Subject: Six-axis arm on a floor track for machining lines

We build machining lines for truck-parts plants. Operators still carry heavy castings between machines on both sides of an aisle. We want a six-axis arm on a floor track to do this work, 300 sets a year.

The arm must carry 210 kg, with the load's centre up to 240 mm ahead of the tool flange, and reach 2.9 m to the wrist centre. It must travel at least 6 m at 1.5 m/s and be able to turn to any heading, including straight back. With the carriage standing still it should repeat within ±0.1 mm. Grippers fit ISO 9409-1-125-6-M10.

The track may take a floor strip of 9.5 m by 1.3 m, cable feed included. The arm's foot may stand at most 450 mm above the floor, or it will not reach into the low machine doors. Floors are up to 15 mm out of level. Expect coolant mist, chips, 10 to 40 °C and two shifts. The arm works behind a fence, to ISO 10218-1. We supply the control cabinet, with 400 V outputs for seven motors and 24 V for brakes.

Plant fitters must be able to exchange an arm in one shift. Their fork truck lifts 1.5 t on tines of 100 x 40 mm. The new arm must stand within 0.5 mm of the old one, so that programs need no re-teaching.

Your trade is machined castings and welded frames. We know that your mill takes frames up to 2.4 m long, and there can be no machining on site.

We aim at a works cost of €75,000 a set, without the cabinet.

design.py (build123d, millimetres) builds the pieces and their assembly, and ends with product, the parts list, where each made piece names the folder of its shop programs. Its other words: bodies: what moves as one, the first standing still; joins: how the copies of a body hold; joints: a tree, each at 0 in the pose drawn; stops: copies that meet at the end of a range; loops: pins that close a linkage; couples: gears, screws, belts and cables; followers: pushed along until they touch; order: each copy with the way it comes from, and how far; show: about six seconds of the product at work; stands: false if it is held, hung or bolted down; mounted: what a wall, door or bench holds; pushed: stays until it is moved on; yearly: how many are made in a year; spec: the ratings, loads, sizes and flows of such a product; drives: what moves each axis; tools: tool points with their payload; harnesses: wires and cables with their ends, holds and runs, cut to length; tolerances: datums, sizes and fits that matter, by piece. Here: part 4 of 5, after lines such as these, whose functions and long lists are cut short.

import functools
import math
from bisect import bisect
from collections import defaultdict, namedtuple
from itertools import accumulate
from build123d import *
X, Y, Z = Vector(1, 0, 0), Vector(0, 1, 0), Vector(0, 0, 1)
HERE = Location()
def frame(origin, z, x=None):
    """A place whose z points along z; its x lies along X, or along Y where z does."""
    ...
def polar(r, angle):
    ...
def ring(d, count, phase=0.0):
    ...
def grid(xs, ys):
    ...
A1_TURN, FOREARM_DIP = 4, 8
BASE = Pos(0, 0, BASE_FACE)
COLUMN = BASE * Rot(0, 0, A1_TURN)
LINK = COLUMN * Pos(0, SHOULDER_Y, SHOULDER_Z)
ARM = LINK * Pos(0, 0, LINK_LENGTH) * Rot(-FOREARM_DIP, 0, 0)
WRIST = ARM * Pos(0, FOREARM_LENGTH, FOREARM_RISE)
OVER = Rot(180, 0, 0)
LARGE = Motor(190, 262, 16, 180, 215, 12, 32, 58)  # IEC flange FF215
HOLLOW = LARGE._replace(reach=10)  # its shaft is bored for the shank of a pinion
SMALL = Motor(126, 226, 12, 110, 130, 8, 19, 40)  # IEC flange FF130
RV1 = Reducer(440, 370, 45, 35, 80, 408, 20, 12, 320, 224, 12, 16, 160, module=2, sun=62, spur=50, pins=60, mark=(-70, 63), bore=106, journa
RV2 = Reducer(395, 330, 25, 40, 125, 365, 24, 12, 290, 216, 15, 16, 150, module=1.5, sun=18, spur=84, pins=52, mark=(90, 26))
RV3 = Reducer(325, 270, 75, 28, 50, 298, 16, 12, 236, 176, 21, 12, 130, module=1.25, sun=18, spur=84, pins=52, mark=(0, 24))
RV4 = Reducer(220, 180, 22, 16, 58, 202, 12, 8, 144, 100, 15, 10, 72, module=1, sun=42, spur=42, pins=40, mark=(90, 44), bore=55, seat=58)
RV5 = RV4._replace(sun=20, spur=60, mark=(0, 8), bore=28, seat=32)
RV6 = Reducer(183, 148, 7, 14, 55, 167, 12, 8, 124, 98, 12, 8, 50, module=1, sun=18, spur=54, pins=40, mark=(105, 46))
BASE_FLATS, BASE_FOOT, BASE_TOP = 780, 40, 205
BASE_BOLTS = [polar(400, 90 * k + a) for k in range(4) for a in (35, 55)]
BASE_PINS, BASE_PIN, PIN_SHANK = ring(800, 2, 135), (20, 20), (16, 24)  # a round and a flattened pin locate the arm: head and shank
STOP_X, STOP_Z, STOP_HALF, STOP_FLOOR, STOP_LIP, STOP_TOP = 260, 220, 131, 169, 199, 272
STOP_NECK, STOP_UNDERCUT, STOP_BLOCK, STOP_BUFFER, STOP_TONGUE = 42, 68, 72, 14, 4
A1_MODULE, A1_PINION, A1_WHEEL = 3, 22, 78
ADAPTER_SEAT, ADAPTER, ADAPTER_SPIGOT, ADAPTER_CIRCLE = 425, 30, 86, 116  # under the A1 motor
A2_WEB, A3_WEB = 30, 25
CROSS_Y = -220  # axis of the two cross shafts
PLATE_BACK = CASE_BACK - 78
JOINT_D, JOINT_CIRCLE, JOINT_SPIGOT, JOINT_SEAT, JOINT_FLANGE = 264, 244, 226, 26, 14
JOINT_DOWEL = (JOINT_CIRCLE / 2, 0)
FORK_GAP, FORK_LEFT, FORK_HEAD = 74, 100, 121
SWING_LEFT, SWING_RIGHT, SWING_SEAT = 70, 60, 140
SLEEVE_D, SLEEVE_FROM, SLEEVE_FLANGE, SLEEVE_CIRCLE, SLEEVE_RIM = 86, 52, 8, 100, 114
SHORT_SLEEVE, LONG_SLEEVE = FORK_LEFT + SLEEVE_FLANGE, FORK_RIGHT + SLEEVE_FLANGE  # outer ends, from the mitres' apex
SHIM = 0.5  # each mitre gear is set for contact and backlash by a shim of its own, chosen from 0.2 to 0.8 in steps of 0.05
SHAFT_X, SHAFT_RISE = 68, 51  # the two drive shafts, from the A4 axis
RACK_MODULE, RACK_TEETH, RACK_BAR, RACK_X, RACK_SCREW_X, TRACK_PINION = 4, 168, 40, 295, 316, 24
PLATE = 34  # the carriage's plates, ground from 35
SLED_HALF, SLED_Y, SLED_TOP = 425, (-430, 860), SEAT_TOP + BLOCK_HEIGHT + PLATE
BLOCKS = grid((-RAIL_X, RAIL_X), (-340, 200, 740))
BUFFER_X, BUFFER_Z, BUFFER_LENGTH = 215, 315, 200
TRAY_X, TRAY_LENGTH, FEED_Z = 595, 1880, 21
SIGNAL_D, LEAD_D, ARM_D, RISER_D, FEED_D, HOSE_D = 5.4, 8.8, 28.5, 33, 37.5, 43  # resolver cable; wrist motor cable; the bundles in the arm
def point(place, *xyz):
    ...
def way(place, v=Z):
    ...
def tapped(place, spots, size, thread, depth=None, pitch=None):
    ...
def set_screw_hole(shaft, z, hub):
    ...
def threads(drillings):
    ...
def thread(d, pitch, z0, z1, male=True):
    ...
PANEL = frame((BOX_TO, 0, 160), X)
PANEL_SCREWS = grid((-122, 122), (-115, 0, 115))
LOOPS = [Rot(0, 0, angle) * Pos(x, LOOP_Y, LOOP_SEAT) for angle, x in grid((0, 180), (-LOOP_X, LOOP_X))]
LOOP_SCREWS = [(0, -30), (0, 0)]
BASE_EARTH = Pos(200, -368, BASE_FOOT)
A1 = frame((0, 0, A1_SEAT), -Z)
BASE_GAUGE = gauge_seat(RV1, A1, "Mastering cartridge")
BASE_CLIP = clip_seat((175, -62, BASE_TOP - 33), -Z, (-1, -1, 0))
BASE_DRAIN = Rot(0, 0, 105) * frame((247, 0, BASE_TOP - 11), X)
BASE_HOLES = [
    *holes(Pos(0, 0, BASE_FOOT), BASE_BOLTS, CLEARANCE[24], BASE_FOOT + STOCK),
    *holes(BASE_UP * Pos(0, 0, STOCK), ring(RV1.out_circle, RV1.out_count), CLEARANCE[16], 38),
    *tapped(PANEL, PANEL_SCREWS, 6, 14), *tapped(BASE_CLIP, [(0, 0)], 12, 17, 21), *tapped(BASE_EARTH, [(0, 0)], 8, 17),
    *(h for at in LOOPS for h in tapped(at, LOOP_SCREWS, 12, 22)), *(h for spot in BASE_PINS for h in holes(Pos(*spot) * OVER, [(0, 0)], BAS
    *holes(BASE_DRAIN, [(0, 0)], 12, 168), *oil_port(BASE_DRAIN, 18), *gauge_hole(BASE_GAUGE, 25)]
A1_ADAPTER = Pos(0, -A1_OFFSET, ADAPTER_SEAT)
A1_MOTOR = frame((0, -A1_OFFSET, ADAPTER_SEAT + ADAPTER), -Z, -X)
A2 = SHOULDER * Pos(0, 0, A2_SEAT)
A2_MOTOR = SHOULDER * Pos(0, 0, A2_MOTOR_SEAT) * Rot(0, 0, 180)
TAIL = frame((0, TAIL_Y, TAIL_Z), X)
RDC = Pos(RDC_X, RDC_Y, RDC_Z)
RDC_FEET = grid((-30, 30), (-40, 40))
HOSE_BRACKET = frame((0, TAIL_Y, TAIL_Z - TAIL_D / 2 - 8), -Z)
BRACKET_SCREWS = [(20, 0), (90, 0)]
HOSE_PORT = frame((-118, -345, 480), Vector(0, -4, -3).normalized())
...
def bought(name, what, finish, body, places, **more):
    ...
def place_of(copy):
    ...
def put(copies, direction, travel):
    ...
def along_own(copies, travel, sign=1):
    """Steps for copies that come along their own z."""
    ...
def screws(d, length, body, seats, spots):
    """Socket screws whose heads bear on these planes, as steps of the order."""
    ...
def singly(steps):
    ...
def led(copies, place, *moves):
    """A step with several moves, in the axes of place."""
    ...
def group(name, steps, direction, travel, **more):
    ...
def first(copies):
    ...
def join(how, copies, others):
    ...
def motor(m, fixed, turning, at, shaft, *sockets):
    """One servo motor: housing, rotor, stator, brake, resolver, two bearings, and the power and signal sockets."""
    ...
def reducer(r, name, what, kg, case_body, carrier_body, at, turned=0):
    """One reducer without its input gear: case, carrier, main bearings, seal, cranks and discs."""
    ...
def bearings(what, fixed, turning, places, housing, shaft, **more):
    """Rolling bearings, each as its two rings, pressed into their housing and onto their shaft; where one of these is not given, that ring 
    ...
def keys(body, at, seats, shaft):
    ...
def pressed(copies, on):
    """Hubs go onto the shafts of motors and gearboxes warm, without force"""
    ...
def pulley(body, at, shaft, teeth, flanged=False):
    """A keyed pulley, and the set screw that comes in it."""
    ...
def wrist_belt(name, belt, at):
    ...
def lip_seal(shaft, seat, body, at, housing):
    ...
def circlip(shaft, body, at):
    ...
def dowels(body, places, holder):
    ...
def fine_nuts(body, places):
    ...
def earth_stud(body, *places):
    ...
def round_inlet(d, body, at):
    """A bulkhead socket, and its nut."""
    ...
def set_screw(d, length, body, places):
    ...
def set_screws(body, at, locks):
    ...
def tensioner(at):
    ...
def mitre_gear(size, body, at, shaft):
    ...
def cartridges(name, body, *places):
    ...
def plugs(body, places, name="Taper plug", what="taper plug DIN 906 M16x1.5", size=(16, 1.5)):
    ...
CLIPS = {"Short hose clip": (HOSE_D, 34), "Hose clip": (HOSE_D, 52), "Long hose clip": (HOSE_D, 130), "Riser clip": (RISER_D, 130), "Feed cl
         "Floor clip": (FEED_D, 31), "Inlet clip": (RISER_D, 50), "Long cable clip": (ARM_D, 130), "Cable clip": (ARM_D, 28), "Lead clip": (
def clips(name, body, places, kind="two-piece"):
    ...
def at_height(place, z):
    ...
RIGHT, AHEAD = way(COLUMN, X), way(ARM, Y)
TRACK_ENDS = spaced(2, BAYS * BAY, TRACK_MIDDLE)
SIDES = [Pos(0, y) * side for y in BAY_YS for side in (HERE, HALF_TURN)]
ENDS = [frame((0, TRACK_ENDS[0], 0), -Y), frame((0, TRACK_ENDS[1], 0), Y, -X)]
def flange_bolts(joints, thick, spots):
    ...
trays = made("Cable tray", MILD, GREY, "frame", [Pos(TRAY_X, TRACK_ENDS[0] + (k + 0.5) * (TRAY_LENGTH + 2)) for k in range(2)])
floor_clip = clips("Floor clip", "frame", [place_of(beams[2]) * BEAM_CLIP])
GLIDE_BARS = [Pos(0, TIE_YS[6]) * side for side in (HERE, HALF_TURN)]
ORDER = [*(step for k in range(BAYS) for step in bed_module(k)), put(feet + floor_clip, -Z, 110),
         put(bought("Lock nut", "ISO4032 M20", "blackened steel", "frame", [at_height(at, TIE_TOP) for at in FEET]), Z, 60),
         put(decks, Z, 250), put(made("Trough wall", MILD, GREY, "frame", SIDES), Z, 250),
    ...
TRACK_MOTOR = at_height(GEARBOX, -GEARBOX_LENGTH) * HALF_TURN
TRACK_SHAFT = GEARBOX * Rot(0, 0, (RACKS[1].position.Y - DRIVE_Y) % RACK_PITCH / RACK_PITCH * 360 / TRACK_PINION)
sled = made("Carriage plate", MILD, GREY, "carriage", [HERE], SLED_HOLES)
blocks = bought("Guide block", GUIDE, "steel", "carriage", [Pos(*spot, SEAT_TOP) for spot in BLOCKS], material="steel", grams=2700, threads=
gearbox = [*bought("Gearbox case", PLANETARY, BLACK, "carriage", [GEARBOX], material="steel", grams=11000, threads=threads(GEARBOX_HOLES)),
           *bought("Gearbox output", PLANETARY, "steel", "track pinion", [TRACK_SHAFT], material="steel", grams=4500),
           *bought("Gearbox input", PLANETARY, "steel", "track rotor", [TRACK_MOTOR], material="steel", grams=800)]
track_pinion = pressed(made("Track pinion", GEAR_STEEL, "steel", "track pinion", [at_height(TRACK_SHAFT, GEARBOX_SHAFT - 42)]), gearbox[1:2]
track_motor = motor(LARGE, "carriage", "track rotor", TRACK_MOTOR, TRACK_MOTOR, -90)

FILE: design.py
end_plates = made("End plate", MILD, GREY, "frame", ENDS, END_HOLES)
track_buffers = bought("Track buffer", "cellular polyurethane buffer 100 x 200, M12", "black rubber", "frame", [at * Pos(x, BUFFER_Z) * OVER for at in ENDS for x in (-BUFFER_X, BUFFER_X)],
                       grams=900, threads=thread(12, 1.75, 0, -18))
guards = made("Rail guard", MILD, GREY, "frame", SIDES)
sled_clips = clips("Feed clip", "carriage", [SLED_CLIP]) + clips("Inlet clip", "carriage", [BASE * TABLE_CLIP])
earth_studs = earth_stud("frame", ENDS[0] * BED_EARTH) + earth_stud("carriage", BASE * TABLE_EARTH)
CHAIN = "energy chain 128 x 52, pitch 64, with end brackets"
energy_chain = bought("Energy chain", CHAIN, "black plastic", "frame", [CHAIN_START], material="PA6-GF30")
chain_ends = [bought("Chain bracket", CHAIN, "black plastic", body, [at], material="PA6-GF30")[0] for body, at in (("frame", CHAIN_START), ("carriage", CHAIN_END))]
FELT = f"felt lubricating pinion, module {RACK_MODULE}, {FELT_TEETH} teeth, on a drilled axle M12"
FELT_PHASE = meshing(math.degrees(math.atan2(way(TRACK_SHAFT, X).Y, way(TRACK_SHAFT, X).X)), TRACK_PINION, FELT_ANGLE, FELT_TEETH)
felt_axle = bought("Felt pinion axle", FELT, "zinc steel", "carriage", [LUBRICATOR], material="steel", threads=thread(12, 1.75, -PLATE, 14 - PLATE))
felt_pinion = bought("Felt pinion", FELT, "grey felt", "felt pinion", [LUBRICATOR * Rot(0, 0, FELT_PHASE)], material="felt")
block_dowels = dowels("carriage", [Pos(*spot, SLED_TOP - PLATE) for spot in BLOCK_DOWELS], sled)
long_dowels = pressed(bought("Long dowel", "ISO2338 {}x{}".format(*LONG_DOWEL), "steel", "carriage", [at * Pos(*RISER_DOWEL, SLED_TOP - PLATE) for at in RISERS]), sled)
table = made("Adapter plate", MILD, "#a39a7c paint", "carriage", [BASE], TABLE_HOLES)
LOCATING = f"locating pin {BASE_PIN[0]} with a shank {PIN_SHANK[0]} s6, hardened and ground"
ROUND_PIN, DIAMOND_PIN = (BASE * frame((*spot, 0), Z, Vector(spot)) for spot in BASE_PINS)
base_pins = pressed(bought("Locating pin", f"round {LOCATING}", "steel", "carriage", [ROUND_PIN], material="steel") +
                    bought("Diamond pin", f"diamond {LOCATING}", "steel", "carriage", [DIAMOND_PIN], material="steel"), table)
ORDER += [put(blocks, -Y, 3300), *group("carriage", [first(sled), put(block_dowels, -Z, 20), put(long_dowels, Z, 40), put(felt_axle + felt_pinion, -Z, 20)], Z, 120),
          *screws(10, 50, "carriage", [Pos(*spot, SLED_TOP) for spot in BLOCKS], BLOCK_SCREWS),
          put(made("Riser", MILD, GREY, "carriage", [at_height(at, SLED_TOP) for at in RISERS]), Z, 80), *group("table", [first(table), put(base_pins, Z, 40)], Z, 80),
          *screws(16, 80, "carriage", [at_height(BASE * at, -RISER_SINK[1]) for at in RISERS], RISER_SCREWS), put(sled_clips, Z, 30),
          put(made("Jack block", MILD, "zinc steel", "carriage", [JACK], JACK_HOLES), Z, 20), *screws(8, 30, "carriage", at_height(JACK, JACK_SIZE[2]), JACK_SCREWS),
          *group("track gearbox", [first(gearbox), put(track_pinion, -Z, 50)], Z, 120), *singly(screws(10, 30, "carriage", at_height(GEARBOX * OVER, 15), GEARBOX_SCREWS)),
          put(set_screw(10, 16, "carriage", [JACK * frame((-10, 0, 8), X)]), X, 20), *cartridges("Track mastering cartridge", "carriage", SLED_GAUGE),
          put(bought("Lubricator", "gas-driven grease lubricator 125 ml, M12", "grey plastic", "carriage", [LUBRICATOR], material="PA6", grams=220, threads=thread(12, 1.75, 0, -10)), Z, 15),
          put(track_motor, Z, 80), *screws(12, 35, "carriage", at_height(TRACK_MOTOR * OVER, LARGE.flange), ring(LARGE.circle, 4, 45)),
          {"put": energy_chain + chain_ends, "path": [Y * 320, Z * 400]}, *screws(8, 16, "frame", at_height(CHAIN_START, 3), CHAIN_SCREWS),
          *screws(8, 16, "carriage", at_height(CHAIN_END, 3), CHAIN_SCREWS),
          put(made("Glide bar", "HDPE", "black plastic", "frame", GLIDE_BARS, GLIDE_HOLES), -Y, 4750), *screws(6, 20, "frame", [at_height(at * GLIDE_FACE, 2) for at in GLIDE_BARS], grid(GLIDE_YS, [0])),
          *along_own(end_plates, 30), *flange_bolts(ENDS, END_THICK, END_SCREWS), *along_own(track_buffers + earth_studs, 25),
          put(guards[::2], X, 130), put(guards[1::2], -X, 130),
          *screws(6, 12, "frame", [at * frame((GUARD[0][0] + 1, 0, GUARD_SCREW_Z), X) for at in SIDES], grid(GUARD_YS, [0]))]


def motor_screws(m, body, at):
    return screws(m.screw, 25 if m is SMALL else 35, body, at_height(at * OVER, m.flange), ring(m.circle, 4, 45))


def case_screws(r, length, body, at):
    return screws(r.screw, length, body, at_height(at, r.flange), case_holes(r))


def carrier_screws(r, length, web, body, unit):
    return screws(r.out_screw, length, body, at_height(place_of(unit[1]), r.front + web), ring(r.out_circle, r.out_count))


def reducer_name(r, torque, moment):
    return f"cycloidal reducer {r.d}, {torque} N m, {reduction(r):.4g}:1, main bearings {moment} N m and twice that in an emergency stop, case with mastering notch"


# ---------------------------------------------------------------- Base, axis 1 and column

A1_UNIT = "hollow " + reducer_name(RV1, 3900, 24500)
A1_SHAFT = COLUMN * frame(A1_MOTOR.position, -Z, Y)
column = made("Column", IRON, ORANGE, "column", [COLUMN], COLUMN_HOLES)
a1_reducer = reducer(RV1, "A1 reducer", A1_UNIT, 76, "column", "carriage", COLUMN * A1, A1_TURN)
a1_gear = bought("A1 centre gear", A1_UNIT, "steel", "A1 gear", [COLUMN * frame(A1.position, -Z, -Y) * Rot(0, 0, 180 / A1_WHEEL)], material="steel", grams=9500)
a1_motor = motor(LARGE, "column", "A1 rotor", COLUMN * A1_MOTOR, A1_SHAFT, 180)
a1_pinion = made("A1 pinion", GEAR_STEEL, "steel", "A1 rotor", [A1_SHAFT], A1_PINION_HOLES)
cable_tube = pressed(made("Cable tube", MILD, "zinc steel", "column", [COLUMN]), column)
(gear_bearing,) = bearings("bearing 61821 deep-groove, 105 x 130 x 13", "A1 gear", "column", [at_height(COLUMN, A1_BEARING)], a1_gear, [], material="steel", grams=160)
base = made("Base", IRON, ORANGE, "carriage", [BASE], BASE_HOLES)
riser_clip, tub_clip = clips("Riser clip", "column", [COLUMN * RISER_CLIP]), clips("Hose clip", "column", [COLUMN * TUB_CLIP])
OUTSIDE = at_height(BASE * PANEL, 4)
motor_inlet = bought("Motor inlet", "heavy-duty modular bulkhead connector 24B, 500 V, with earth contact: 3 modules 4 x 40 A, 2 modules 6 x 16 A, 1 module 12 x 10 A for the brakes",
                     "grey paint", "carriage", [OUTSIDE * Pos(*MOTOR_INLET)], material="aluminium", grams=450)
data_inlet, data_nut = round_inlet(20, "carriage", OUTSIDE * Pos(*DATA_INLET))
base_clip = clips("Riser clip", "carriage", [BASE * BASE_CLIP])
stop_slider = made("Stop slider", TOUGH, "blackened steel", "drag stop", [BASE * Pos(STOP_X, 0)])
STOP_AXIS = BASE * frame((STOP_X, 0, STOP_Z), Y)
STOP_ENDS = [at_height(STOP_AXIS * side, STOP_HALF) for side in (OVER, HERE)]
stop_rod = made("Stop rod", STAINLESS, "steel", "carriage", [STOP_AXIS], cut=[t for side in (1, -1) for t in thread(STOP_ROD_D, 2, side * STOP_ROD[1][1], side * STOP_ROD[-1][1])])
stop_buffers = pressed(bought("Stop buffer", f"polyurethane ring buffer 38 x 17 x {STOP_BUFFER}", "black rubber", "carriage", [at_height(at, -STOP_TONGUE - STOP_BUFFER) for at in STOP_ENDS], material="TPU"), stop_rod)
BASE_STEPS = [first(base), put(stop_slider, -Y, 300), put(stop_rod, -Y, 360), *along_own(stop_buffers, 80), *along_own(made("Stop anchor", TOUGH, "blackened steel", "carriage", STOP_ENDS), 65),
              *fine_nuts("carriage", [at_height(at, ANCHOR[2]) for at in STOP_ENDS])]
# The arm is built and wired on a stand that leaves its base open from below; only then is it set on the carriage.
ARM_STEPS = [first(column), put(cable_tube, Z, 620), *group("centre gear", [first(a1_gear), put(gear_bearing, Z, 20)], -Z, 220),
             put(a1_reducer, -Z, 220), *case_screws(RV1, 55, "column", COLUMN * A1),
             *group("base", BASE_STEPS, -Z, 120), *carrier_screws(RV1, 55, 30, "carriage", a1_reducer), *plugs("carriage", [BASE * BASE_DRAIN]), put(base_clip, -Z, 180),
             put(pressed(bought("Lip seal", "radial lip seal 100 x 160 x 12", "black rubber", "carriage", [at_height(BASE, TUBE_SPAN[0])], material="rubber FKM"), base), -Z, 200),
             put(made("Fork loop", MILD, "zinc steel", "carriage", [BASE * at for at in LOOPS]), Z, 100), *singly(screws(12, 25, "carriage", [at_height(BASE * at, LOOP_SIZE[3]) for at in LOOPS], LOOP_SCREWS)),
             *cartridges("Mastering cartridge", "carriage", BASE * BASE_GAUGE),
             put(made("Motor adapter", BAR_ALLOY, "aluminium", "column", [COLUMN * A1_ADAPTER], ADAPTER_HOLES), Z, 400),
             *screws(10, 30, "column", at_height(COLUMN * A1_ADAPTER, ADAPTER - 15), ring(ADAPTER_CIRCLE, 6)),
             led(tub_clip, COLUMN, X * 50, Z * 300), led(riser_clip, COLUMN, X * -40, Z * 300),
             *group("A1 drive", [first(a1_motor), put(a1_pinion, -Z, 70), *set_screws("A1 rotor", A1_SHAFT, A1_PINION_LOCKS)], Z, 450), *motor_screws(LARGE, "column", COLUMN * A1_MOTOR),
             *plugs("column", [COLUMN * at for at, _ in OIL_PORTS])]

BOX = COLUMN * RDC
board = made("Converter board", "FR4", "green", "column", [BOX * Pos(BOARD_X, 0, BOARD_Z)])
# Each screen ends all round in its gland. The glands' seats and the box's feet are left bare, so the box is bonded to the column, and the spacers bond the board to the box.
glands = bought("Cable gland", "EMC cable gland M12x1.5, nickel-plated brass, with contact spring for the screen", "nickel", "column", [BOX * at for at in GLANDS], material="brass", threads=thread(12, 1.5, 0, -7))
BRACKET_FACE = at_height(COLUMN * HOSE_BRACKET, BRACKET_THICK)
tail_clips = clips("Short hose clip", "column", [BRACKET_FACE * Pos(*spot) * Rot(0, 0, angle) for spot, angle in zip(BRACKET_CLAMPS, (-75, 180))])
ARM_STEPS += [put(made("Hose bracket", MILD, "zinc steel", "column", [COLUMN * HOSE_BRACKET], BRACKET_HOLES), -Z, 20),
              *screws(8, 25, "column", BRACKET_FACE, BRACKET_SCREWS), *along_own(tail_clips, 15),
              put(made("Converter box", LIGHT, BLACK, "column", [BOX], RDC_HOLES), Z, 80), *screws(6, 16, "column", at_height(BOX, RDC_FLOOR), RDC_FEET), *along_own(glands, 12),
              put(bought("Board spacer", "hexagon spacer M3x12, male and female", "brass", "column", [BOX * Pos(BOARD_X, 0, RDC_FLOOR) * Pos(*spot) for spot in BOARD_SCREWS],
                         material="brass", threads=thread(3, 0.5, 0, -RDC_FLOOR) + thread(3, 0.5, 12, 5, False)), Z, 80),
              put(board, Z, 80), *screws(3, 6, "column", BOX * Pos(BOARD_X, 0, BOARD_Z + 1.6), BOARD_SCREWS)]

# ---------------------------------------------------------------- Axis 2, link arm and balancer

A2_UNIT = reducer_name(RV2, 7000, 15000)
a2_reducer = reducer(RV2, "A2 reducer", A2_UNIT, 88, "column", "link arm", COLUMN * A2)
a2_motor = motor(HOLLOW, "column", "A2 rotor", COLUMN * A2_MOTOR, COLUMN * A2_MOTOR, 122, 100)
a2_gear = bought("A2 input gear", A2_UNIT, "steel", "A2 rotor", [COLUMN * A2_MOTOR], material="steel")
link_arm = made("Link arm", IRON, ORANGE, "link arm", [LINK], LINK_HOLES)
link_clips = clips("Long hose clip", "link arm", [LINK * LOW_CLIP]) + clips("Long cable clip", "link arm", [LINK * TOP_CLIP])
arm_buffers = bought("Arm buffer", "polyurethane buffer 42 x 42, M10", "#e9e2d6 plastic", "link arm", [LINK * at for at in LINK_BUFFERS], grams=80, threads=thread(10, 1.5, 0, -15))
link_stud = earth_stud("link arm", LINK * LINK_EARTH)
ARM_STEPS += [put(a2_reducer, RIGHT, 120), *case_screws(RV2, 60, "column", COLUMN * A2),
              *group("A2 drive", [first(a2_motor), put(a2_gear, RIGHT, 70), *screws(6, 60, "A2 rotor", at_height(COLUMN * A2_MOTOR, DRAW_SEAT), [(0, 0)])], -RIGHT, 320),
              *motor_screws(LARGE, "column", COLUMN * A2_MOTOR),
              put(link_arm, RIGHT, 150), *carrier_screws(RV2, 55, A2_WEB, "link arm", a2_reducer),
              *along_own(arm_buffers + link_stud, 16), led(link_clips[:1], LINK, Y * -80, Z * -140, X * 200)]

CYLINDER = COLUMN * BALANCER
TAIL_EYE, CRANK_EYE = CYLINDER * frame((0, 0, 0), X), LINK * CRANK_BOSS
tail_pin = pressed(made("Tail pin", TOUGH, "blackened steel", "column", [COLUMN * TAIL], PIN_HOLE), column)
crank_pin = made("Crank pin", TOUGH, "blackened steel", "link arm", [CRANK_EYE], PULLER_HOLE)
barrel = made("Balancer barrel", WELDABLE, BLACK, "cylinder", [CYLINDER], BARREL_HOLES, thread(CYLINDER_THREAD, 2, BARREL_FROM, BARREL_FROM + 32, False))
head = made("Balancer head", WELDABLE, BLACK, "cylinder", [CYLINDER], HEAD_HOLES)
rear_eye = made("Balancer eye", SHAFT_STEEL, BLACK, "cylinder", [CYLINDER], cut=thread(CYLINDER_THREAD, 2, BARREL_FROM + 5, BARREL_FROM + 28))
piston_rod = made("Piston rod", SHAFT_STEEL, "chrome", "piston", [CYLINDER], cut=thread(PISTON_THREAD, 2, ROD[0], ROD[1][1]) + thread(ROD_THREAD, 2, ROD_END - 32, ROD_END))
piston = made("Piston", SHAFT_STEEL, "steel", "piston", [CYLINDER])
piston_ring = bought("Piston O-ring", f"ORING {PISTON_BORE}x2.5", "black rubber", "piston", [at_height(CYLINDER, sum(PISTON_GROOVE[1:]) / 2)], material="rubber NBR")
rod_eye = bought("Rod eye", f"hydraulic rod end 62, M{ROD_THREAD}x2", BLACK, "piston", [CYLINDER], material="steel", threads=thread(ROD_THREAD, 2, ROD_END - 36, ROD_END + 4, False))
join("weld", head, barrel)
EYE_BEARING = "bearing GE40 spherical plain, 40 x 62 x 28, sealed, hard chrome on PTFE fabric, maintenance-free, 277 kN"
(tail_bearing,), (crank_bearing,) = (bearings(EYE_BEARING, "cylinder", "column", [TAIL_EYE], rear_eye, tail_pin, material="steel"),
                                     bearings(EYE_BEARING, "piston", "link arm", [CRANK_EYE], rod_eye, [], material="steel"))
PULL = way(CYLINDER)
rod_gland = bought("Rod gland", "flanged rod guide with seal and wiper 36 x 50 x 57", "bronze", "cylinder", [CYLINDER], material="bronze")
guide_rings = bought("Guide ring", "split piston guide ring 60 x 57 x 6", "#6b5a48 plastic", "piston", [at_height(CYLINDER, z) for _, z, _ in GUIDE_GROOVES], material="PTFE", flexible=True)

ARM_STEPS += [put(tail_pin, RIGHT, 90),
              *group("balancer", [
                  first(barrel), put(head, PULL, 20),
                  *group("gland", [first(rod_gland), put(bought("Gland O-ring", "ORING 46x2.5", "black rubber", "cylinder", [at_height(CYLINDER, O_RING_Z)], material="rubber NBR"), PULL, 55)], -PULL, 420),
                  put(circlip(GLAND_D, "cylinder", CYLINDER * HEAD_FRONT), PULL, 20),
                  *group("piston", [first(piston_rod), *group("piston and ring", [first(piston), put(piston_ring, PULL, 20)], -PULL, 70),
                                    *fine_nuts("piston", [at_height(CYLINDER, PISTON[0]) * OVER]),
                                    put(bought("Piston seal", "piston seal 60 x 51 x 6", "black rubber", "piston", [CYLINDER], material="rubber NBR"), -PULL, 55),
                                    put(guide_rings[:1], -PULL, 45), put(guide_rings[1:], PULL, 420)], -PULL, 530),
                  put(rear_eye, -PULL, 35), put(pressed(bought("Bellows", "rod bellows 66 x 66", "black rubber", "cylinder", [CYLINDER], material="rubber NBR"), rod_gland), PULL, 150), put(rod_eye, PULL, 40),
                  put(tail_bearing, RIGHT, 40), put(crank_bearing, RIGHT, 40),
                  *along_own(bought("Pin spacer", "spacer ring 40 x 48 x 8", "steel", "link arm", [CRANK_EYE, CRANK_EYE * OVER], material="steel"), 15),
                  *along_own(bought("Accumulator", "diaphragm accumulator 0.9 l, 300 bar, M20x1.5", BLACK, "cylinder", [CYLINDER * HEAD_REAR * Pos(0, y) for y in (-ACCUMULATOR_Y, ACCUMULATOR_Y)],
                                    material="steel", grams=3900, threads=thread(20, 1.5, 0, -13)), 20),
                  *along_own(bought("Pressure gauge", "pressure gauge 315 bar, M12x1.5", "chrome", "cylinder", [CYLINDER * GAUGE], material="steel", grams=110, threads=thread(12, 1.5, 0, -10)), 15),
                  *plugs("cylinder", [CYLINDER * HEAD_PLUGS[0]], "Bursting disc", "bursting disc 280 bar in a screw plug M16x1.5"),
                  *plugs("cylinder", [CYLINDER * HEAD_PLUGS[1]], "Filling valve", "filling coupling M16x1.5 with check valve and cap, 630 bar"),
                  *plugs("cylinder", [CYLINDER * BREATHER], "Breather", "sintered breather M10x1", (10, 1))], RIGHT, 60, turn={"at": CYLINDER.position, "axis": RIGHT, "angle": -15}),
              put(crank_pin, RIGHT, 140), *along_own(set_screw(10, 16, "link arm", [LINK * PIN_LOCK]), 40),
              put(bought("End washer", "end washer 13 x 48 x 6", "blackened steel", "column", [TAIL_EYE], material="steel"), RIGHT, 20),
              *screws(12, 25, "column", at_height(TAIL_EYE, 20), [(0, 0)])]

# ---------------------------------------------------------------- Wrist

A4_UNIT, A5_UNIT, A6_UNIT = "hollow " + reducer_name(RV4, 1225, 3430), reducer_name(RV5, 1225, 3430), reducer_name(RV6, 600, 2000)
APEX, HOUSING = (0, CROSS_Y, 0), WRIST * GEAR_CASE
fork = made("Wrist fork", LIGHT, ORANGE, "fork", [WRIST], FORK_HOLES)
swing = made("Swing body", LIGHT, ORANGE, "swing", [WRIST], SWING_HOLES)


def sleeve(name, body, origin, axis):
    return made(name, BAR_ALLOY, "aluminium", body, [WRIST * frame(origin, axis)])


def shim(body, origin, axis, end=SHORT_SLEEVE):
    """The step that slips a shim over a sleeve, up to its flange."""
    at = at_height(WRIST * frame(origin, axis), end - SLEEVE_FLANGE)
    return put(made("Sleeve shim", STAINLESS, "steel", body, [at]), -way(at), end)


def sleeve_screws(body, origin, axis, end=SHORT_SLEEVE):
    return screws(6, 20, body, at_height(WRIST * frame(origin, axis), end), SLEEVE_SCREWS)


def small_spindle(housing, fixed, body, at, sealed=True):
    """A mitre shaft in its two bearings, with a seal where a belt lies outside; gives shaft, gear and steps."""
    shaft, out = made("Mitre shaft", SHAFT_STEEL, "steel", body, [at]), way(at)
    inner, outer = bearings("BEARING 6005", fixed, body, [at_height(at, SLEEVE_FROM), at_height(at, SHORT_SLEEVE - 12)], housing, shaft)
    seal = [put(lip_seal(25, 42, fixed, at_height(at, SHORT_SLEEVE - 14) * OVER, housing), out, 30)] if sealed else []
    gear = mitre_gear("Small", body, at, shaft)
    return shaft, gear, [first(housing), *seal, put(inner, -out, 20), put(outer, out, 20), put(shaft, -out, 90), *keys(body, at, MITRE_SHAFT_KEYS, shaft), put(gear, -out, 20)]


def clamp_steps(r, length, web, body, unit):
    at = at_height(place_of(unit[1]), r.front + web)
    return [put(made("Clamp ring", SHAFT_STEEL, "blackened steel", body, [at]), way(at), 160), *carrier_screws(r, length, web + CLAMP_THICK, body, unit)]


IDLER, A6_INPUT = WRIST * frame((0, 0, 0), -X, Y), WRIST * frame((0, 0, 0), Y, -X) * Rot(0, 0, 180 / SMALL_MITRE)
CENTRE, A6_CROSS = WRIST * frame(APEX, -Y, -X), WRIST * frame(APEX, -X, -Y) * Rot(0, 0, 180 / SMALL_MITRE)
TUBE, A5_CROSS = WRIST * frame(APEX, -Y, X), WRIST * frame(APEX, X, -Y) * Rot(0, 0, 180 / LARGE_MITRE)
A5_INPUT = WRIST * frame((0, 0, 0), X)

# The bearings that face a belt are of the sealed kind, greased for life.
trunnion = made("Trunnion", BAR_ALLOY, "aluminium", "swing", [IDLER])
idler_shaft, idler_gear, idler_steps = small_spindle(trunnion, "swing", "A6 idler", IDLER)
idler_steps += [put(made("Trunnion shim", STAINLESS, "steel", "swing", [at_height(IDLER, SWING_LEFT)]), RIGHT, SWING_LEFT)]
idler_pulley = pulley("A6 idler", at_height(IDLER, SHORT_SLEEVE), idler_shaft, A6_BELT.teeth, flanged=True)
a6_shaft, a6_mitre, a6_steps = small_spindle(sleeve("Short sleeve", "swing", (0, 0, 0), Y), "swing", "A6 input", A6_INPUT, sealed=False)
a6_gear = pressed(bought("A6 input gear", A6_UNIT, "steel", "A6 input", [A6_INPUT], material="steel", threads=threads(set_screw_hole(*A6_GEAR_LOCK, A6_GEAR_HUB))), a6_shaft)
a6_steps += [put(a6_gear, AHEAD, 30), *set_screws("A6 input", A6_INPUT, [A6_GEAR_LOCK])]
left_shaft, left_gear, left_steps = small_spindle(sleeve("Short sleeve", "fork", APEX, -X), "fork", "A6 cross", A6_CROSS)
left_pulley = pulley("A6 cross", at_height(A6_CROSS, SHORT_SLEEVE), left_shaft, A6_BELT.teeth)

long_sleeve, cross_shaft = sleeve("Long sleeve", "fork", APEX, X), made("Cross shaft", SHAFT_STEEL, "steel", "A5 cross", [A5_CROSS])
cross_bearings = bearings("BEARING 6005", "fork", "A5 cross", [at_height(A5_CROSS, z) for z in (SLEEVE_FROM, LONG_SLEEVE - 12)], long_sleeve, cross_shaft)
right_gear, right_pulley = mitre_gear("Large", "A5 cross", A5_CROSS, cross_shaft), pulley("A5 cross", at_height(A5_CROSS, RIGHT_PULLEYS), cross_shaft, A5_BELT.teeth)
right_steps = [first(long_sleeve), put(lip_seal(25, 42, "fork", at_height(A5_CROSS, LONG_SLEEVE - 14) * OVER, long_sleeve), RIGHT, 30),
               put(cross_bearings[0], -RIGHT, 20), *group("cross shaft", [first(cross_shaft), put(cross_bearings[1], -RIGHT, 130)], RIGHT, 130),
               *keys("A5 cross", A5_CROSS, CROSS_SHAFT_KEYS, cross_shaft), put(right_gear, -RIGHT, 25)]

TUBE_BEARING = "bearing 61906 deep-groove, 30 x 47 x 9"
rear_sleeve, drive_tube = sleeve("Short sleeve", "fork", APEX, -Y), made("Drive tube", SHAFT_STEEL, "steel", "A5 tube", [TUBE])
tube_bearings = bearings(TUBE_BEARING, "fork", "A5 tube", [at_height(TUBE, z) for z in TUBE_BEARINGS], rear_sleeve, drive_tube, material="steel")
needles = pressed(bought("Needle bearing", "drawn-cup needle roller bearing HK1512, 15 x 21 x 12", "steel", "A5 tube", [at_height(TUBE, z) for z in (TUBE_FROM + 1, TUBE_END - 13)],
                         material="steel", grams=11), drive_tube)
thrusts = bought("Thrust bearing", "needle thrust bearing AXK1528 with two washers, 15 x 28 x 4", "steel", "A5 tube", [at_height(TUBE, TUBE_FROM) * OVER, at_height(TUBE, TUBE_END)], material="steel", grams=10)
centre_shaft = made("Centre shaft", GEAR_STEEL, "steel", "A6 rotor", [CENTRE])
shim_rings = bought("Shim ring", f"precision shim washer 15 x 28 x {SHIM}", "steel", "A6 rotor", [at_height(CENTRE, z) for z in (TUBE_FROM - THRUST - SHIM, TUBE_END + THRUST)], material="spring steel")
tube_gear, centre_gear = mitre_gear("Tube", "A5 tube", TUBE, drive_tube), mitre_gear("Small", "A6 rotor", CENTRE, centre_shaft)
rear_steps = [first(rear_sleeve), put(tube_bearings[0], AHEAD, 20), put(tube_bearings[1], -AHEAD, 20), put(drive_tube, AHEAD, 260), put(circlip(30, "A5 tube", at_height(TUBE, TUBE_GROOVE[1])), -AHEAD, 200),
              put(needles[:1], AHEAD, 20), put(needles[1:], -AHEAD, 20), *keys("A5 tube", TUBE, TUBE_KEYS[:1], drive_tube), put(tube_gear, AHEAD, 25),
              put(centre_shaft, -AHEAD, 300), put(thrusts[:1], AHEAD, 25), put(thrusts[1:], -AHEAD, 35), put(shim_rings[:1], AHEAD, 25), put(shim_rings[1:], -AHEAD, 30),
              put(circlip(15, "A6 rotor", at_height(CENTRE, CENTRE_GROOVE[1])), -AHEAD, 30), *keys("A6 rotor", CENTRE, CENTRE_KEYS, centre_shaft), put(centre_gear, AHEAD, 20)]

a4_reducer = reducer(RV4, "A4 reducer", A4_UNIT, 13, "fork", "forearm", WRIST * FORK_REAR)
a5_reducer = reducer(RV5, "A5 reducer", A5_UNIT, 13, "fork", "swing", WRIST * A5, 180)
a6_reducer = reducer(RV6, "A6 reducer", A6_UNIT, 8, "swing", "flange", WRIST * A6)
A4_WHEEL_AT = HOUSING * Rot(0, 0, 180 - SHAFT_ANGLE)
a4_input = bought("A4 input shaft", A4_UNIT, "steel", "A4 input", [A4_WHEEL_AT], material="steel")
a5_input = bought("A5 input shaft", A5_UNIT, "steel", "A5 input", [A5_INPUT], material="steel")
belt_plate = made("Belt plate", BAR_ALLOY, ORANGE, "fork", [WRIST * FORK_RIGHT_SIDE], BELT_PLATE_HOLES)
(a5_outer,), (a5_inner,) = (bearings("BEARING 6005", "fork", "A5 input", [at_height(A5_INPUT, RIGHT_PULLEYS - 12)], belt_plate, a5_input),
                            bearings("BEARING 6002", "swing", "A5 input", [at_height(WRIST * A5, seat_floor(RV5))], a5_reducer[1:2], a5_input))
a5_pulley = pulley("A5 input", at_height(A5_INPUT, RIGHT_PULLEYS), a5_input, A5_BELT.teeth, flanged=True)
a5_belt, a6_belt = wrist_belt("A5 belt", A5_BELT, at_height(WRIST * frame(APEX, X), RIGHT_PULLEYS)), wrist_belt("A6 belt", A6_BELT, at_height(WRIST * frame(APEX, -X), SHORT_SLEEVE))
(swing_bearing,) = bearings("bearing 61832 sealed deep-groove, 160 x 200 x 20", "fork", "swing", [at_height(IDLER, TRUNNION_BEARING)], fork, trunnion, material="steel", grams=620)
TOOL = at_height(WRIST * A6, RV6.front)
tool_flange = made("Tool flange", TOUGH, "blackened steel", "flange", [TOOL], TOOL_HOLES)
RIGHT_LID = at_height(WRIST * FORK_RIGHT_SIDE, BELT_PLATE)

gear_housing, motor_plate = made("Gear housing", LIGHT, ORANGE, "forearm", [HOUSING], CASE_HOLES), made("Motor plate", BAR_ALLOY, "aluminium", "forearm", [HOUSING], PLATE_HOLES)
IDLER_PHASE = meshing(0, A5_WHEEL, IDLER_ANGLE, A5_IDLER)
A5_PHASE = meshing(IDLER_PHASE, A5_IDLER, math.degrees(math.atan2(SHAFT_RISE - IDLER_SPOT[1], SHAFT_X - IDLER_SPOT[0])), A5_PINION)
A4_LINE, A5_LINE, IDLER_LINE = (HOUSING * Pos(*spot) * Rot(0, 0, phase) for spot, phase in zip((*SHAFTS, IDLER_SPOT), (180 / A4_PINION - SHAFT_ANGLE, A5_PHASE, IDLER_PHASE)))
# The inner bearing is pressed onto the input shaft on the bench, and slides with it into a seat of H7 in the carrier
(a4_inner,), (a4_outer,) = (bearings(what, "forearm", "A4 input", [at_height(HOUSING, z)], holder, a4_input, material="steel") for what, z, holder in
                            zip(("bearing 61809 deep-groove, 45 x 58 x 7", "bearing 61910 deep-groove, 50 x 72 x 12"), INPUT_BEARINGS, ([], gear_housing)))
a4_wheel, a5_wheel = pressed(made("A4 wheel", GEAR_STEEL, "steel", "A4 input", [A4_WHEEL_AT]), a4_input), pressed(made("A5 wheel", GEAR_STEEL, "steel", "A5 tube", [HOUSING]), drive_tube)
a4_pinion, a5_pinion = made("Pinion shaft", GEAR_STEEL, "steel", "A4 rotor", [A4_LINE]), made("A5 pinion shaft", GEAR_STEEL, "steel", "A5 rotor", [A5_LINE])
a5_idler, idler_pin = made("Idler gear", GEAR_STEEL, "steel", "A5 idler", [IDLER_LINE]), pressed(made("Idler pin", SHAFT_STEEL, "steel", "forearm", [IDLER_LINE]), motor_plate)
idler_bearings = bearings("BEARING 6002", "A5 idler", "forearm", [at_height(IDLER_LINE, z) for z in (A5_GEARS[0], A5_GEARS[1] - 9)], a5_idler, idler_pin)
(tube_tail,) = bearings(TUBE_BEARING, "forearm", "A5 tube", [at_height(HOUSING, CASE_LENGTH)], motor_plate, drive_tube, material="steel")
A6_MOTOR = at_height(HOUSING, PLATE_END) * Rot(0, 0, 225) * OVER
A6_SHAFT = at_height(CENTRE, CROSS_Y - PLATE_BACK) * OVER
a6_motor = motor(SMALL, "forearm", "A6 rotor", A6_MOTOR, A6_SHAFT, 180)
A6_COUPLING = at_height(A6_SHAFT, A6_COUPLING_FROM)
a6_coupling = bought("A6 coupling", "bellows coupling 40 x 50, 18 N m, keyed clamping hubs 19 and 14", "aluminium", "A6 rotor", [A6_COUPLING], material="aluminium", grams=130,
                     threads=threads(h for at in A6_CLAMPS for h in tapped(at_height(at, -5.5), [(0, 0)], 5, 12)))
join("clamp", centre_shaft + a6_motor[1:2], a6_coupling)
motor_clamp, shaft_clamp = (screws(5, 16, "A6 rotor", A6_COUPLING * at, [(0, 0)])[0] for at in A6_CLAMPS)
WRIST_TENSIONERS = [RIGHT_LID * Pos(*RIGHT_ROLLER), WRIST * FORK_LEFT_SIDE * Pos(*LEFT_ROLLER)]
JAW_COUPLING = "backlash-free plug-in jaw coupling 40 x 66, 21 N m and 42 peak, bores 19, keyed"


def jaw_hub(body, at, shaft, name="Jaw hub"):
    return pressed(bought(name, JAW_COUPLING, "aluminium", body, [at], material="aluminium"), shaft)


def stub_steps(body, at, shaft):
    front, rear = bearings("BEARING 6004", "forearm", body, [at_height(at, CASE_LENGTH), at_height(at, PLATE_END - 12)], motor_plate, shaft)
    return [put(lip_seal(20, 36, "forearm", at_height(at, PLATE_END - 14) * OVER, motor_plate), -AHEAD, 30), put(front, AHEAD, 20), put(rear, -AHEAD, 20), put(shaft, AHEAD, 120),
            *keys(body, at, [STUB_KEY], shaft),
            put(jaw_hub(body, at_height(at, PLATE_END), shaft) + bought("Jaw spider", JAW_COUPLING, "#2f8a4a plastic", body, [at_height(at, PLATE_END)], material="TPU"), -AHEAD, 40)]


WRIST_STEPS = [
    first(fork), *along_own(bought("Wrist buffer", "polyurethane buffer 36 x 35, M8", "black rubber", "fork", [WRIST * at for at in WRIST_BUFFERS], grams=45, threads=thread(8, 1.25, 0, -12)), 80),
    put(swing, AHEAD, 220), *group("A5 unit", [first(a5_reducer), put(a5_inner, -RIGHT, 40)], RIGHT, 100),
    *screws(8, 30, "fork", WRIST * A5 * OVER, case_holes(RV5)), *clamp_steps(RV5, 40, SWING_WEB, "swing", a5_reducer),
    *group("wrist spindle", [*rear_steps, shim("fork", APEX, -Y)], -AHEAD, 140), *sleeve_screws("fork", APEX, -Y),
    *group("left spindle", [*left_steps, shim("fork", APEX, -X)], -RIGHT, 100), *sleeve_screws("fork", APEX, -X), put(left_pulley, -RIGHT, 25),
    *group("right spindle", [*right_steps, shim("fork", APEX, X, LONG_SLEEVE)], RIGHT, 130), *sleeve_screws("fork", APEX, X, LONG_SLEEVE), put(right_pulley, RIGHT, 25),
    *group("belt plate", [first(belt_plate), put(lip_seal(30, 42, "fork", at_height(RIGHT_LID, -1) * OVER, belt_plate), RIGHT, 30), put(a5_outer, RIGHT, 20),
                          put(a5_input, -RIGHT, 50), *keys("A5 input", A5_INPUT, CROSS_SHAFT_KEYS[1:], a5_input)], RIGHT, 80),
    *screws(5, 20, "fork", RIGHT_LID, LID_SPOTS[4:]), *group("A5 belt drive", [first(a5_pulley), put(a5_belt, AHEAD, 6)], RIGHT, 35),
    *group("trunnion", idler_steps, -RIGHT, 110), *screws(6, 45, "swing", at_height(IDLER, FORK_LEFT), TRUNNION_SCREWS), put(swing_bearing, -RIGHT, 60),
    *group("A6 belt drive", [first(idler_pulley), put(a6_belt, AHEAD, 6)], -RIGHT, 35),
    *group("A6 spindle", [*a6_steps, shim("swing", (0, 0, 0), Y)], AHEAD, 140), *sleeve_screws("swing", (0, 0, 0), Y),
    put(a6_reducer, AHEAD, 50), *case_screws(RV6, 30, "swing", WRIST * A6), put(tool_flange, AHEAD, 20), *carrier_screws(RV6, 25, TOOL_THICK - 9, "flange", a6_reducer),
    *(step for at, length in zip(WRIST_TENSIONERS, (60, 50)) for step in (put(tensioner(at), way(at), 45), *screws(6, length, "fork", at_height(at, ROLLER_SEAT), [(0, 0)]))),
    put(made("Right cover", LIGHT, ORANGE, "fork", [RIGHT_LID]), RIGHT, 60),
    *screws(5, 30, "fork", at_height(RIGHT_LID, COVER_SEAT), RIGHT_COVER_SCREWS), *screws(5, 16, "fork", at_height(RIGHT_LID, COVER_SEAT), RIGHT_NECK_SCREWS),
    put(made("Left cover", LIGHT, ORANGE, "fork", [WRIST * FORK_LEFT_SIDE]), -RIGHT, 60), *screws(5, 20, "fork", at_height(WRIST * FORK_LEFT_SIDE, COVER_SEAT), LEFT_COVER_SCREWS),
    *group("A4 unit", [first(a4_reducer), *group("A4 input shaft", [first(a4_input), put(a4_inner, AHEAD, 90)], -AHEAD, 100)], -AHEAD, 220),
    *case_screws(RV4, 30, "fork", WRIST * FORK_REAR),
    put(gear_housing, -AHEAD, 160), put(a4_outer, -AHEAD, 130), *clamp_steps(RV4, 45, CASE_WEB, "forearm", a4_reducer),
    put(bought("Wheel spacer", "spacer sleeve 50 x 56 x 24", "steel", "A4 input", [HOUSING], material="steel"), -AHEAD, 120), *keys("A4 input", A4_WHEEL_AT, [A4_WHEEL_KEY], a4_input),
    put(a4_wheel, -AHEAD, 90), *keys("A5 tube", TUBE, TUBE_KEYS[1:], drive_tube), put(a5_wheel, -AHEAD, 70),
    put(dowels("forearm", [HOUSING * Pos(*spot, CASE_LENGTH) for spot in PLATE_DOWELS], gear_housing), -AHEAD, 20),
    *group("motor plate", [first(motor_plate), put(tube_tail, AHEAD, 20), *stub_steps("A4 rotor", A4_LINE, a4_pinion), *stub_steps("A5 rotor", A5_LINE, a5_pinion), put(idler_pin, AHEAD, 35),
                           *group("idler", [first(a5_idler), put(idler_bearings[0], AHEAD, 15), put(idler_bearings[1], -AHEAD, 15)], AHEAD, 30),
                           put(circlip(15, "forearm", at_height(IDLER_LINE, IDLER_GROOVE[1])), AHEAD, 10)], -AHEAD, 90),
    *screws(8, 100, "forearm", at_height(HOUSING, PLATE_END), PLATE_SCREWS),
    *group("A6 drive", [first(a6_motor), put(a6_coupling, AHEAD, 40), motor_clamp], -AHEAD, 120), *motor_screws(SMALL, "forearm", A6_MOTOR),
    {**shaft_clamp, "travel": JOINT_D / 2}, *plugs("forearm", [at_height(HOUSING * KEY_HOLE, -4)]),
    *plugs("forearm", [HOUSING * at for at in CASE_PORTS]), *plugs("fork", [WRIST * at for at in FORK_PORTS]), *plugs("swing", [WRIST * at for at in SWING_PORTS]),
    *cartridges("Short mastering cartridge", "forearm", HOUSING * CASE_GAUGE), *cartridges("Mastering cartridge", "swing", WRIST * SWING_GAUGE)]

# ---------------------------------------------------------------- Forearm and axis 3

A3_UNIT = reducer_name(RV3, 4900, 11000)
forearm = made("Forearm", LIGHT, ORANGE, "forearm", [ARM], ARM_HOLES)
a3_reducer = reducer(RV3, "A3 reducer", A3_UNIT, 50, "forearm", "link arm", ARM * A3, FOREARM_DIP)
a3_motor = motor(HOLLOW, "forearm", "A3 rotor", ARM * A3_MOTOR, ARM * A3_MOTOR, -135)
a3_gear = bought("A3 input gear", A3_UNIT, "steel", "A3 rotor", [ARM * A3_MOTOR], material="steel")
a4_motor = motor(SMALL, "forearm", "A4 rotor", ARM * A4_MOTOR, at_height(A4_LINE, MOTOR_FACE) * OVER, 0)
a5_motor = motor(SMALL, "forearm", "A5 rotor", ARM * A5_MOTOR, at_height(A5_LINE, MOTOR_FACE) * OVER, 0)
arm_clips = clips("Cable clip", "forearm", [ARM * SIDE_CLIP, ARM * BACK_CLIP])
lead_clip = clips("Lead clip", "forearm", [ARM * LEAD_CLIP], "snap-lock")
(power_socket, power_nut), (signal_socket, signal_nut) = (round_inlet(d, "forearm", ARM * CAP * Pos(*spot) * OVER) for d, spot in A6_INLETS.items())


def rear_drive(axis, unit, at, seat):
    """A wrist motor goes in from behind with its long shaft, over the elbow's barrel, and plugs into the wrist's coupling."""
    body = f"{axis} rotor"
    shaft = made("Drive shaft", SHAFT_STEEL, "steel", body, [at])
    coupling = made("Coupling sleeve", SHAFT_STEEL, "steel", body, [at_height(at, MOTOR_FACE - 10) * OVER], COUPLING_HOLES)
    hub = jaw_hub(body, at_height(at, DRIVE_SHAFT[0] + JAW_HUB) * OVER, shaft, "Shaft hub")
    steps = [first(unit), put(coupling, AHEAD, 40), *group(f"{axis} shaft", [first(shaft), *keys(body, at, DRIVE_SHAFT_KEYS, shaft), put(hub, AHEAD, 30)], AHEAD, 40),
             *set_screws(body, place_of(coupling[0]), COUPLING_LOCKS)]
    return [{"group": f"{axis} drive", "steps": steps}, led([f"@{axis} drive"], ARM, Y * -420, Z * 4, Y * -380),
            *motor_screws(SMALL, "forearm", seat)]

ARM_STEPS += [*group("forearm", [first(forearm), put(a3_reducer, RIGHT, 120), *case_screws(RV3, 50, "forearm", ARM * A3),
                                 *group("A3 drive", [first(a3_motor), put(a3_gear, RIGHT, 70), *screws(6, 60, "A3 rotor", at_height(ARM * A3_MOTOR, DRAW_SEAT), [(0, 0)])], -RIGHT, 260),
                                 *motor_screws(LARGE, "forearm", ARM * A3_MOTOR),
                                 put(dowels("forearm", [ARM * ARM_NOSE * Pos(*JOINT_DOWEL)], forearm), AHEAD, 20), led(lead_clip, ARM, X * 40, Y * 400),
                                 *group("wrist", WRIST_STEPS, AHEAD, 340), *singly(screws(8, 30, "forearm", at_height(ARM * ARM_NOSE, JOINT_FLANGE), ring(JOINT_CIRCLE, 12, 15))),
                                 *rear_drive("A4", a4_motor, A4_LINE, ARM * A4_MOTOR), *rear_drive("A5", a5_motor, A5_LINE, ARM * A5_MOTOR), *along_own(arm_clips, 15),
                                 *plugs("forearm", [ARM * at for at in ELBOW_PORTS]),
                                 *group("socket cover", [first(made("Socket cover", MILD, ORANGE, "forearm", [ARM * CAP])), put(power_socket + signal_socket, RIGHT, 25), put(power_nut + signal_nut, -RIGHT, 20)], -RIGHT, 30),
                                 *screws(5, 16, "forearm", at_height(ARM * CAP, 4), CAP_SCREWS)], -RIGHT, 60),
              *carrier_screws(RV3, 45, A3_WEB, "link arm", a3_reducer), led(link_clips[1:], LINK, Y * 65, X * 200), *cartridges("Long mastering cartridge", "link arm", *(LINK * at for at in LINK_GAUGES)),
              put(bought("Lid gasket", "flat gasket 164 x 184 x 2", "black rubber", "column", [at_height(BOX, RDC_HEIGHT)], material="rubber EPDM"), Z, 30),
              put(made("Converter lid", MILD, BLACK, "column", [at_height(BOX, RDC_HEIGHT + LID_GAP)]), Z, 30), *screws(4, 10, "column", at_height(BOX, RDC_HEIGHT + LID_GAP + 3), LID_SCREWS),
              *group("panel", [first(made("Connector panel", MILD, "zinc steel", "carriage", [BASE * PANEL], PANEL_HOLES)), put(motor_inlet + data_inlet, X, 25),
                               *screws(4, 10, "carriage", OUTSIDE * Pos(*MOTOR_INLET, 4), INLET_SCREWS), put(data_nut, -X, 20)], X, 40),
              *screws(6, 16, "carriage", OUTSIDE, PANEL_SCREWS)]
bond_studs = earth_stud("carriage", BASE * BASE_EARTH, SLED_EARTH)
ORDER += [*group("arm", ARM_STEPS, Z, 500), *singly([put(bought("Base bolt", "ISO4017 M24x70", "blackened steel", "carriage", [BASE * Pos(*spot, BASE_FOOT) for spot in BASE_BOLTS]), Z, 75)]),
          *along_own(bond_studs, 15)]


# ================================================================ Wiring

GLAND_AXES = ("A6", "A5", "A4", "A3", "A2", "data", "A1")
DATA_NETS = ("+24V", "GND", "TX+", "TX-", "RX+", "RX-", "+24V", "GND")


def socket_name(axis):
    """On the converter board."""
    return f"J{GLAND_AXES.index(axis) + 1}"


def resolver_nets(axis):
    return "REF+", "REF-", f"{axis}_SIN+", f"{axis}_SIN-", f"{axis}_COS+", f"{axis}_COS-", f"{axis}_TEMP", "GND"


# The cabinet is left out. It takes 3 x 400 V, 13 kVA, and holds one servo amplifier and one brake output for each of the seven motors.
# Rails: 400 V from the amplifiers, 21 A for the standstill torque of a large motor, 7.7 A for a small one, and 2.5 times that for seconds;
# 24 V, 1.2 A to each brake;
# 24 V, 0.3 A to the resolver converter, which makes 12 V for the excitation and 3.3 V for its logic.
# Resolvers and winding sensors of A1 to A6 go to the converter, and on by RS-422; those of the track go straight to the cabinet.
# The two-channel stop circuit in the cabinet cuts the amplifiers and the brake outputs, and the brakes close by their springs.
# Each motor, the link arm, the carriage, the bed and the trays have an earth wire of their own. The robot works behind a fence whose gates are in the stop circuit

MOTORS = {"A1": a1_motor, "A2": a2_motor, "A3": a3_motor, "A4": a4_motor, "A5": a5_motor, "A6": a6_motor}
# Without end, at 1.42 N m an ampere: A2 to A6 hold the full load in their worst pose; A1 and the track give their rated torque for a third of the time
AMPS = {"track": 12, "A1": 10.7, "A2": 14.2, "A3": 13, "A4": 4.5, "A5": 4.1, "A6": 3.3}
POWER_CORES = (("U", "black"), ("V", "brown"), ("PE", "green-yellow"), ("W", "grey"), ("BRAKE+", "red 1 mm2"), ("BRAKE-", "blue 1 mm2"))
SIGNAL_COLOURS = ("white", "brown", "green", "yellow", "grey", "pink", "blue", "red")


def power_cable(axis, start, end, duty="robot"):
    """Phases, earth and brake of one motor; in the motor inlet each axis has six numbers in a row, spread over its modules."""
    (size, d), amps = (1, LEAD_D) if axis in ("A4", "A5", "A6") else (4, 12.6), AMPS[axis]
    pin = lambda at, k: str(k + 6 * [*MOTORS, "track"].index(axis) * (at in ("inlet", "amplifiers")))
    return {"kind": f"6x{size} screened {duty} cable", "d": d, "from": start, "to": end,
            "cores": [[f"{axis}_{net}", pin(start, k), pin(end, k), colour, amps if net in "UVW" else 1.2 * (net != "PE")] for k, (net, colour) in enumerate(POWER_CORES, 1)]}


def signal_cable(nets, start, end, duty="robot", skip=0):
    return {"kind": f"8x0.14 screened twisted-pair {duty} cable", "from": start, "to": end, "cores": [[net, str(k + skip), str(k), colour, 0.15] for k, (net, colour) in enumerate(zip(nets, SIGNAL_COLOURS), 1)]}


def motor_plug(unit, k):
    socket = unit[k - 2]
    return {"on": socket, "by": ("M23 6", "M17 8")[k], "at": point(place_of(socket), SOCKET_MOUTH, 0, SOCKET_HEIGHT), "out": way(place_of(socket), X), "keyed": "by the lead's length and label",
            **({"after": unit[0]} if unit is a6_motor else {})}


def panel_plug(inlet, kind, z):
    return {"on": inlet[0], "by": kind, "at": point(place_of(inlet[0]), 0, 0, z), "out": X * math.copysign(1, z), **({"drawn": inlet[0]} if z < 0 else {})}


def board_plug(axis):
    return {"board": board[0], "ref": socket_name(axis), "out": -RIGHT, "fitted_in_place": True, "keyed": "each stands behind its own gland"}


def cover_plug(socket, kind, z):
    """Outside the forearm's socket cover, or inside it, where the socket itself ends the lead."""
    at = place_of(socket[0])
    return {"on": socket[0], "by": kind, "at": point(at, 0, 0, z), "out": way(at) * math.copysign(1, z), **({"drawn": socket[0]} if z > 0 else {})}


def earth_ring(stud, out=X):
    return {"on": stud, "by": "ring M8", "at": point(place_of(stud), 0, 0, 5), "out": out, "row": way(place_of(stud))}


def in_clip(copy, sign=1):
    at = place_of(copy)
    return {"by": copy, "at": point(at, 0, 0, CLIPS[copy.rpartition("-")[0]][1]), "along": way(at, Y * sign)}


def in_gland(axis):
    copy = glands[GLAND_AXES.index(axis)]
    return {"by": copy, "at": point(place_of(copy), 0, 0, 6), "along": -RIGHT}


def by_way(place, *spots):
    return [point(place, *spot) for spot in spots]


def resolver_lead(axis, length, *spots):
    return {"name": f"{axis} resolver", "after": link_clips[1], "ends": {"board": board_plug(axis), "motor": motor_plug(MOTORS[axis], 1)}, "holds": {"gland": in_gland(axis)},
            "runs": [["board", 52, "gland", length, *by_way(COLUMN, *spots), "motor"]], "cables": [signal_cable(resolver_nets(axis), "board", "motor")]}


def earth_bond(name, start, length, end, *via):
    return {"name": name, "ends": {"start": start, "end": end}, "runs": [["start", length, *via, "end"]], "wires": [["PE", "start.1", "end.1", EARTH_WIRE]]}


def from_cabinet(stud, side):
    return {"by": "open", "at": point(place_of(stud), 0, 0, 8) + side * 130, "out": -side}


def a6_lead(name, k, socket, cable, *via, **holds):
    """Plugged at the motor on the bench, it goes into the forearm ahead of the wrist, and its socket is drawn out of the hand hole. No free length of it reaches a drive shaft."""
    motor_end = motor_plug(a6_motor, k)
    return {"name": name, "after": "@wrist", "ends": {"cover": cover_plug(socket, motor_end["by"], 20), "motor": motor_end}, "holds": holds, "runs": [["cover", *via, "motor"]], "cables": [cable]}


EARTH_WIRE, ARM_EARTH_WIRE = "10 mm2 green-yellow flex", "4 mm2 green-yellow flex"
UPPER_AXES = ("A3", "A4", "A5", "A6")
TRAY_TIES = [place_of(tray).position.Y + y for tray in trays for y in TRAY_YS]
FEED = {
    "name": "Feed",
    "ends": {"amplifiers": {"by": "open", "at": [TRAY_X, TRACK_ENDS[0] + 20, FEED_Z], "out": Y},
             "inlet": panel_plug(motor_inlet, "heavy-duty", 24) | {"amps": 40}, "data": panel_plug(data_inlet, "M17 8", 20),
             "track power": motor_plug(track_motor, 0), "track signal": motor_plug(track_motor, 1), "earth": earth_ring(earth_studs[1])},
    "holds": {**{f"tray {k}": {"tie": trays[k // 3], "at": [TRAY_X, y, FEED_Z], "along": Y} for k, y in enumerate(TRAY_TIES)},
              **{name: {"by": copy, "at": point(place_of(copy), 0, CHAIN_SCREWS[0][1], CHAIN_HALF[1]), "along": Y} for name, copy in zip(("fixed end", "moving end"), chain_ends)},
              "floor": in_clip(floor_clip[0]), "carriage": in_clip(sled_clips[0]), "table": in_clip(sled_clips[1])},
    "runs": [["amplifiers", TRAY_TIES[0] - TRACK_ENDS[0] - 20, "tray 0"], *({"via": [f"tray {k}", b - a, f"tray {k + 1}"], "cover": "ties"} for k, (a, b) in enumerate(zip(TRAY_TIES, TRAY_TIES[1:]))),
             {"via": ["tray 5", 650, [TRAY_X - 15, 1590, 25], [500, 1730, 30], "floor", 535, [130, 1810, 23], [20, 1940, 36], [0, 2050, 76], "fixed end"], "cover": "ties"},
             {"via": ["fixed end", CHAIN_LINKS * CHAIN_PITCH - 2 * CHAIN_SCREWS[0][1], "moving end"], "chain": True},
             {"via": ["moving end", 352, [15, 690, 290], [80, 610, 365], "carriage", 292, "table", 600, [620, 220, 480], [680, 60, 520], "inlet"], "cover": "ties"},
             ["table", 610, [600, 230, 510], [660, 70, 600], "data"], ["table", 250, [490, 320, 440], [480, 255, 415], "earth"],
             ["carriage", 740, [270, 490, 470], [200, 470, 590], [-20, 450, 630], "track power"], ["carriage", 770, [260, 495, 490], [180, 490, 640], [-30, 490, 720], "track signal"]],
    "wires": [["PE", "amplifiers.59", "earth.1", EARTH_WIRE], ["PE", "amplifiers.60", "inlet.37", ARM_EARTH_WIRE]],
    "cables": [*(power_cable(axis, "amplifiers", "inlet", "chain") for axis in MOTORS), power_cable("track", "amplifiers", "track power", "chain"),
               signal_cable(DATA_NETS, "amplifiers", "data", "chain", 42), signal_cable(resolver_nets("track"), "amplifiers", "track signal", "chain", 50)]}
A1_LOOP = [(170, -70, 40), (170, -125, 40), (160, -180, 42), (125, -235, 55), (60, -280, 100), (8, -300, 180)]  # radius, angle and height above the base face
ARM_HARNESS = {
    "name": "Arm", "after": link_clips[1],
    "ends": {"inlet": panel_plug(motor_inlet, "heavy-duty", -8) | {"amps": 40, "fitted_in_place": True}, "data": panel_plug(data_inlet, "M17 8", -16) | {"fitted_in_place": True},
             **{f"{axis} power": motor_plug(MOTORS[axis], 0) for axis in [*MOTORS][:-1]}, **{f"{axis} signal": motor_plug(MOTORS[axis], 1) for axis in UPPER_AXES[:-1]},
             "A6 power": cover_plug(power_socket, "M23 6", -16), "A6 signal": cover_plug(signal_socket, "M17 8", -16), "link earth": earth_ring(link_stud[0], Z),
             **{f"{axis} board": board_plug(axis) for axis in (*UPPER_AXES, "data")}},
    "holds": {"base": in_clip(base_clip[0]), "riser": in_clip(riser_clip[0]), "tub": in_clip(tub_clip[0]), "tail": in_clip(tail_clips[0]), "shoulder": in_clip(tail_clips[1]),
              "link foot": in_clip(link_clips[0]), "link head": in_clip(link_clips[1]), "side": in_clip(arm_clips[0]), "back": in_clip(arm_clips[1]),
              **{f"{axis} gland": in_gland(axis) for axis in (*UPPER_AXES, "data")}},
    "runs": [{"via": ["inlet", 420, point(BASE, 300, 10, 85), "base"], "cover": "ties"}, ["data", 470, *by_way(BASE, (385, 0, 185), (300, 25, 90)), "base"],
             # A loop round the axis winds up and unwinds with A1: 185 degrees on 1.5 m, or 120 a metre
             {"via": ["base", 1520, *by_way(BASE, *((*polar(r, angle), z) for r, angle, z in A1_LOOP), (0, 0, 400)), "riser"], "cover": "braid"},
             ["riser", 390, *by_way(COLUMN, (0, 0, 730), (-55, -80, 790)), "A1 power"],
             ["riser", 560, *by_way(COLUMN, (-15, 20, 730), (-130, 70, 810), (-230, 170, 790)), "A2 power"],
             ["riser", 560, *by_way(COLUMN, (-15, -30, 750), (-70, -200, 770), (-135, -300, 735)), "data gland", 52, "data board"],
             {"via": ["riser", 440, *by_way(COLUMN, (-20, 0, 690), (-100, -30, 715), (-145, -120, 680)), "tub"], "cover": "ties"},
             *([f"{axis} board", 52, f"{axis} gland", 430 + 20 * k, *by_way(COLUMN, (-160 - 7 * k, -340, 725), (-152 - 5 * k, -225, 745), (-148, -165, 680)), "tub"] for k, axis in enumerate(UPPER_AXES)),
             {"via": ["tub", 379, point(COLUMN * HOSE_PORT, 0, 0, 0), "tail", 480, "shoulder", 1010, *by_way(COLUMN, (375, -100, 460), (400, 180, 570), (385, 320, 660)), "link foot"], "cover": "conduit 32"},
             {"via": ["link foot", 1184, *by_way(LINK, (345, 10, 600), (315, 0, 1100), (297, -4, 1230)), "link head", 860, *by_way(ARM, (400, 40, 60), (390, 180, 50), (260, 270, 10)), "side", 196, "back"], "cover": "braid"},
             ["link foot", 355, *by_way(LINK, (350, 5, 215), (320, -80, 215), (303, -140, 120)), "link earth"],
             ["back", 470, *by_way(ARM, (-150, 190, 260), (-235, 130, 160)), "A3 power"], ["back", 470, *by_way(ARM, (-170, 180, 240), (-270, 125, 120)), "A3 signal"],
             *(["back", length, *by_way(ARM, (-85, 150, 270), (x, -60, 258)), end]
               for end, x, length in (("A4 power", -55, 470), ("A4 signal", -85, 560), ("A5 power", 75, 525), ("A5 signal", 35, 615))),
             ["back", 430, *by_way(ARM, (-150, 215, 262), (-275, 245, 175)), "A6 power"], ["back", 410, *by_way(ARM, (-140, 215, 250), (-235, 250, 180)), "A6 signal"]],
    "wires": [["PE", "inlet.37", "link earth.1", ARM_EARTH_WIRE]],
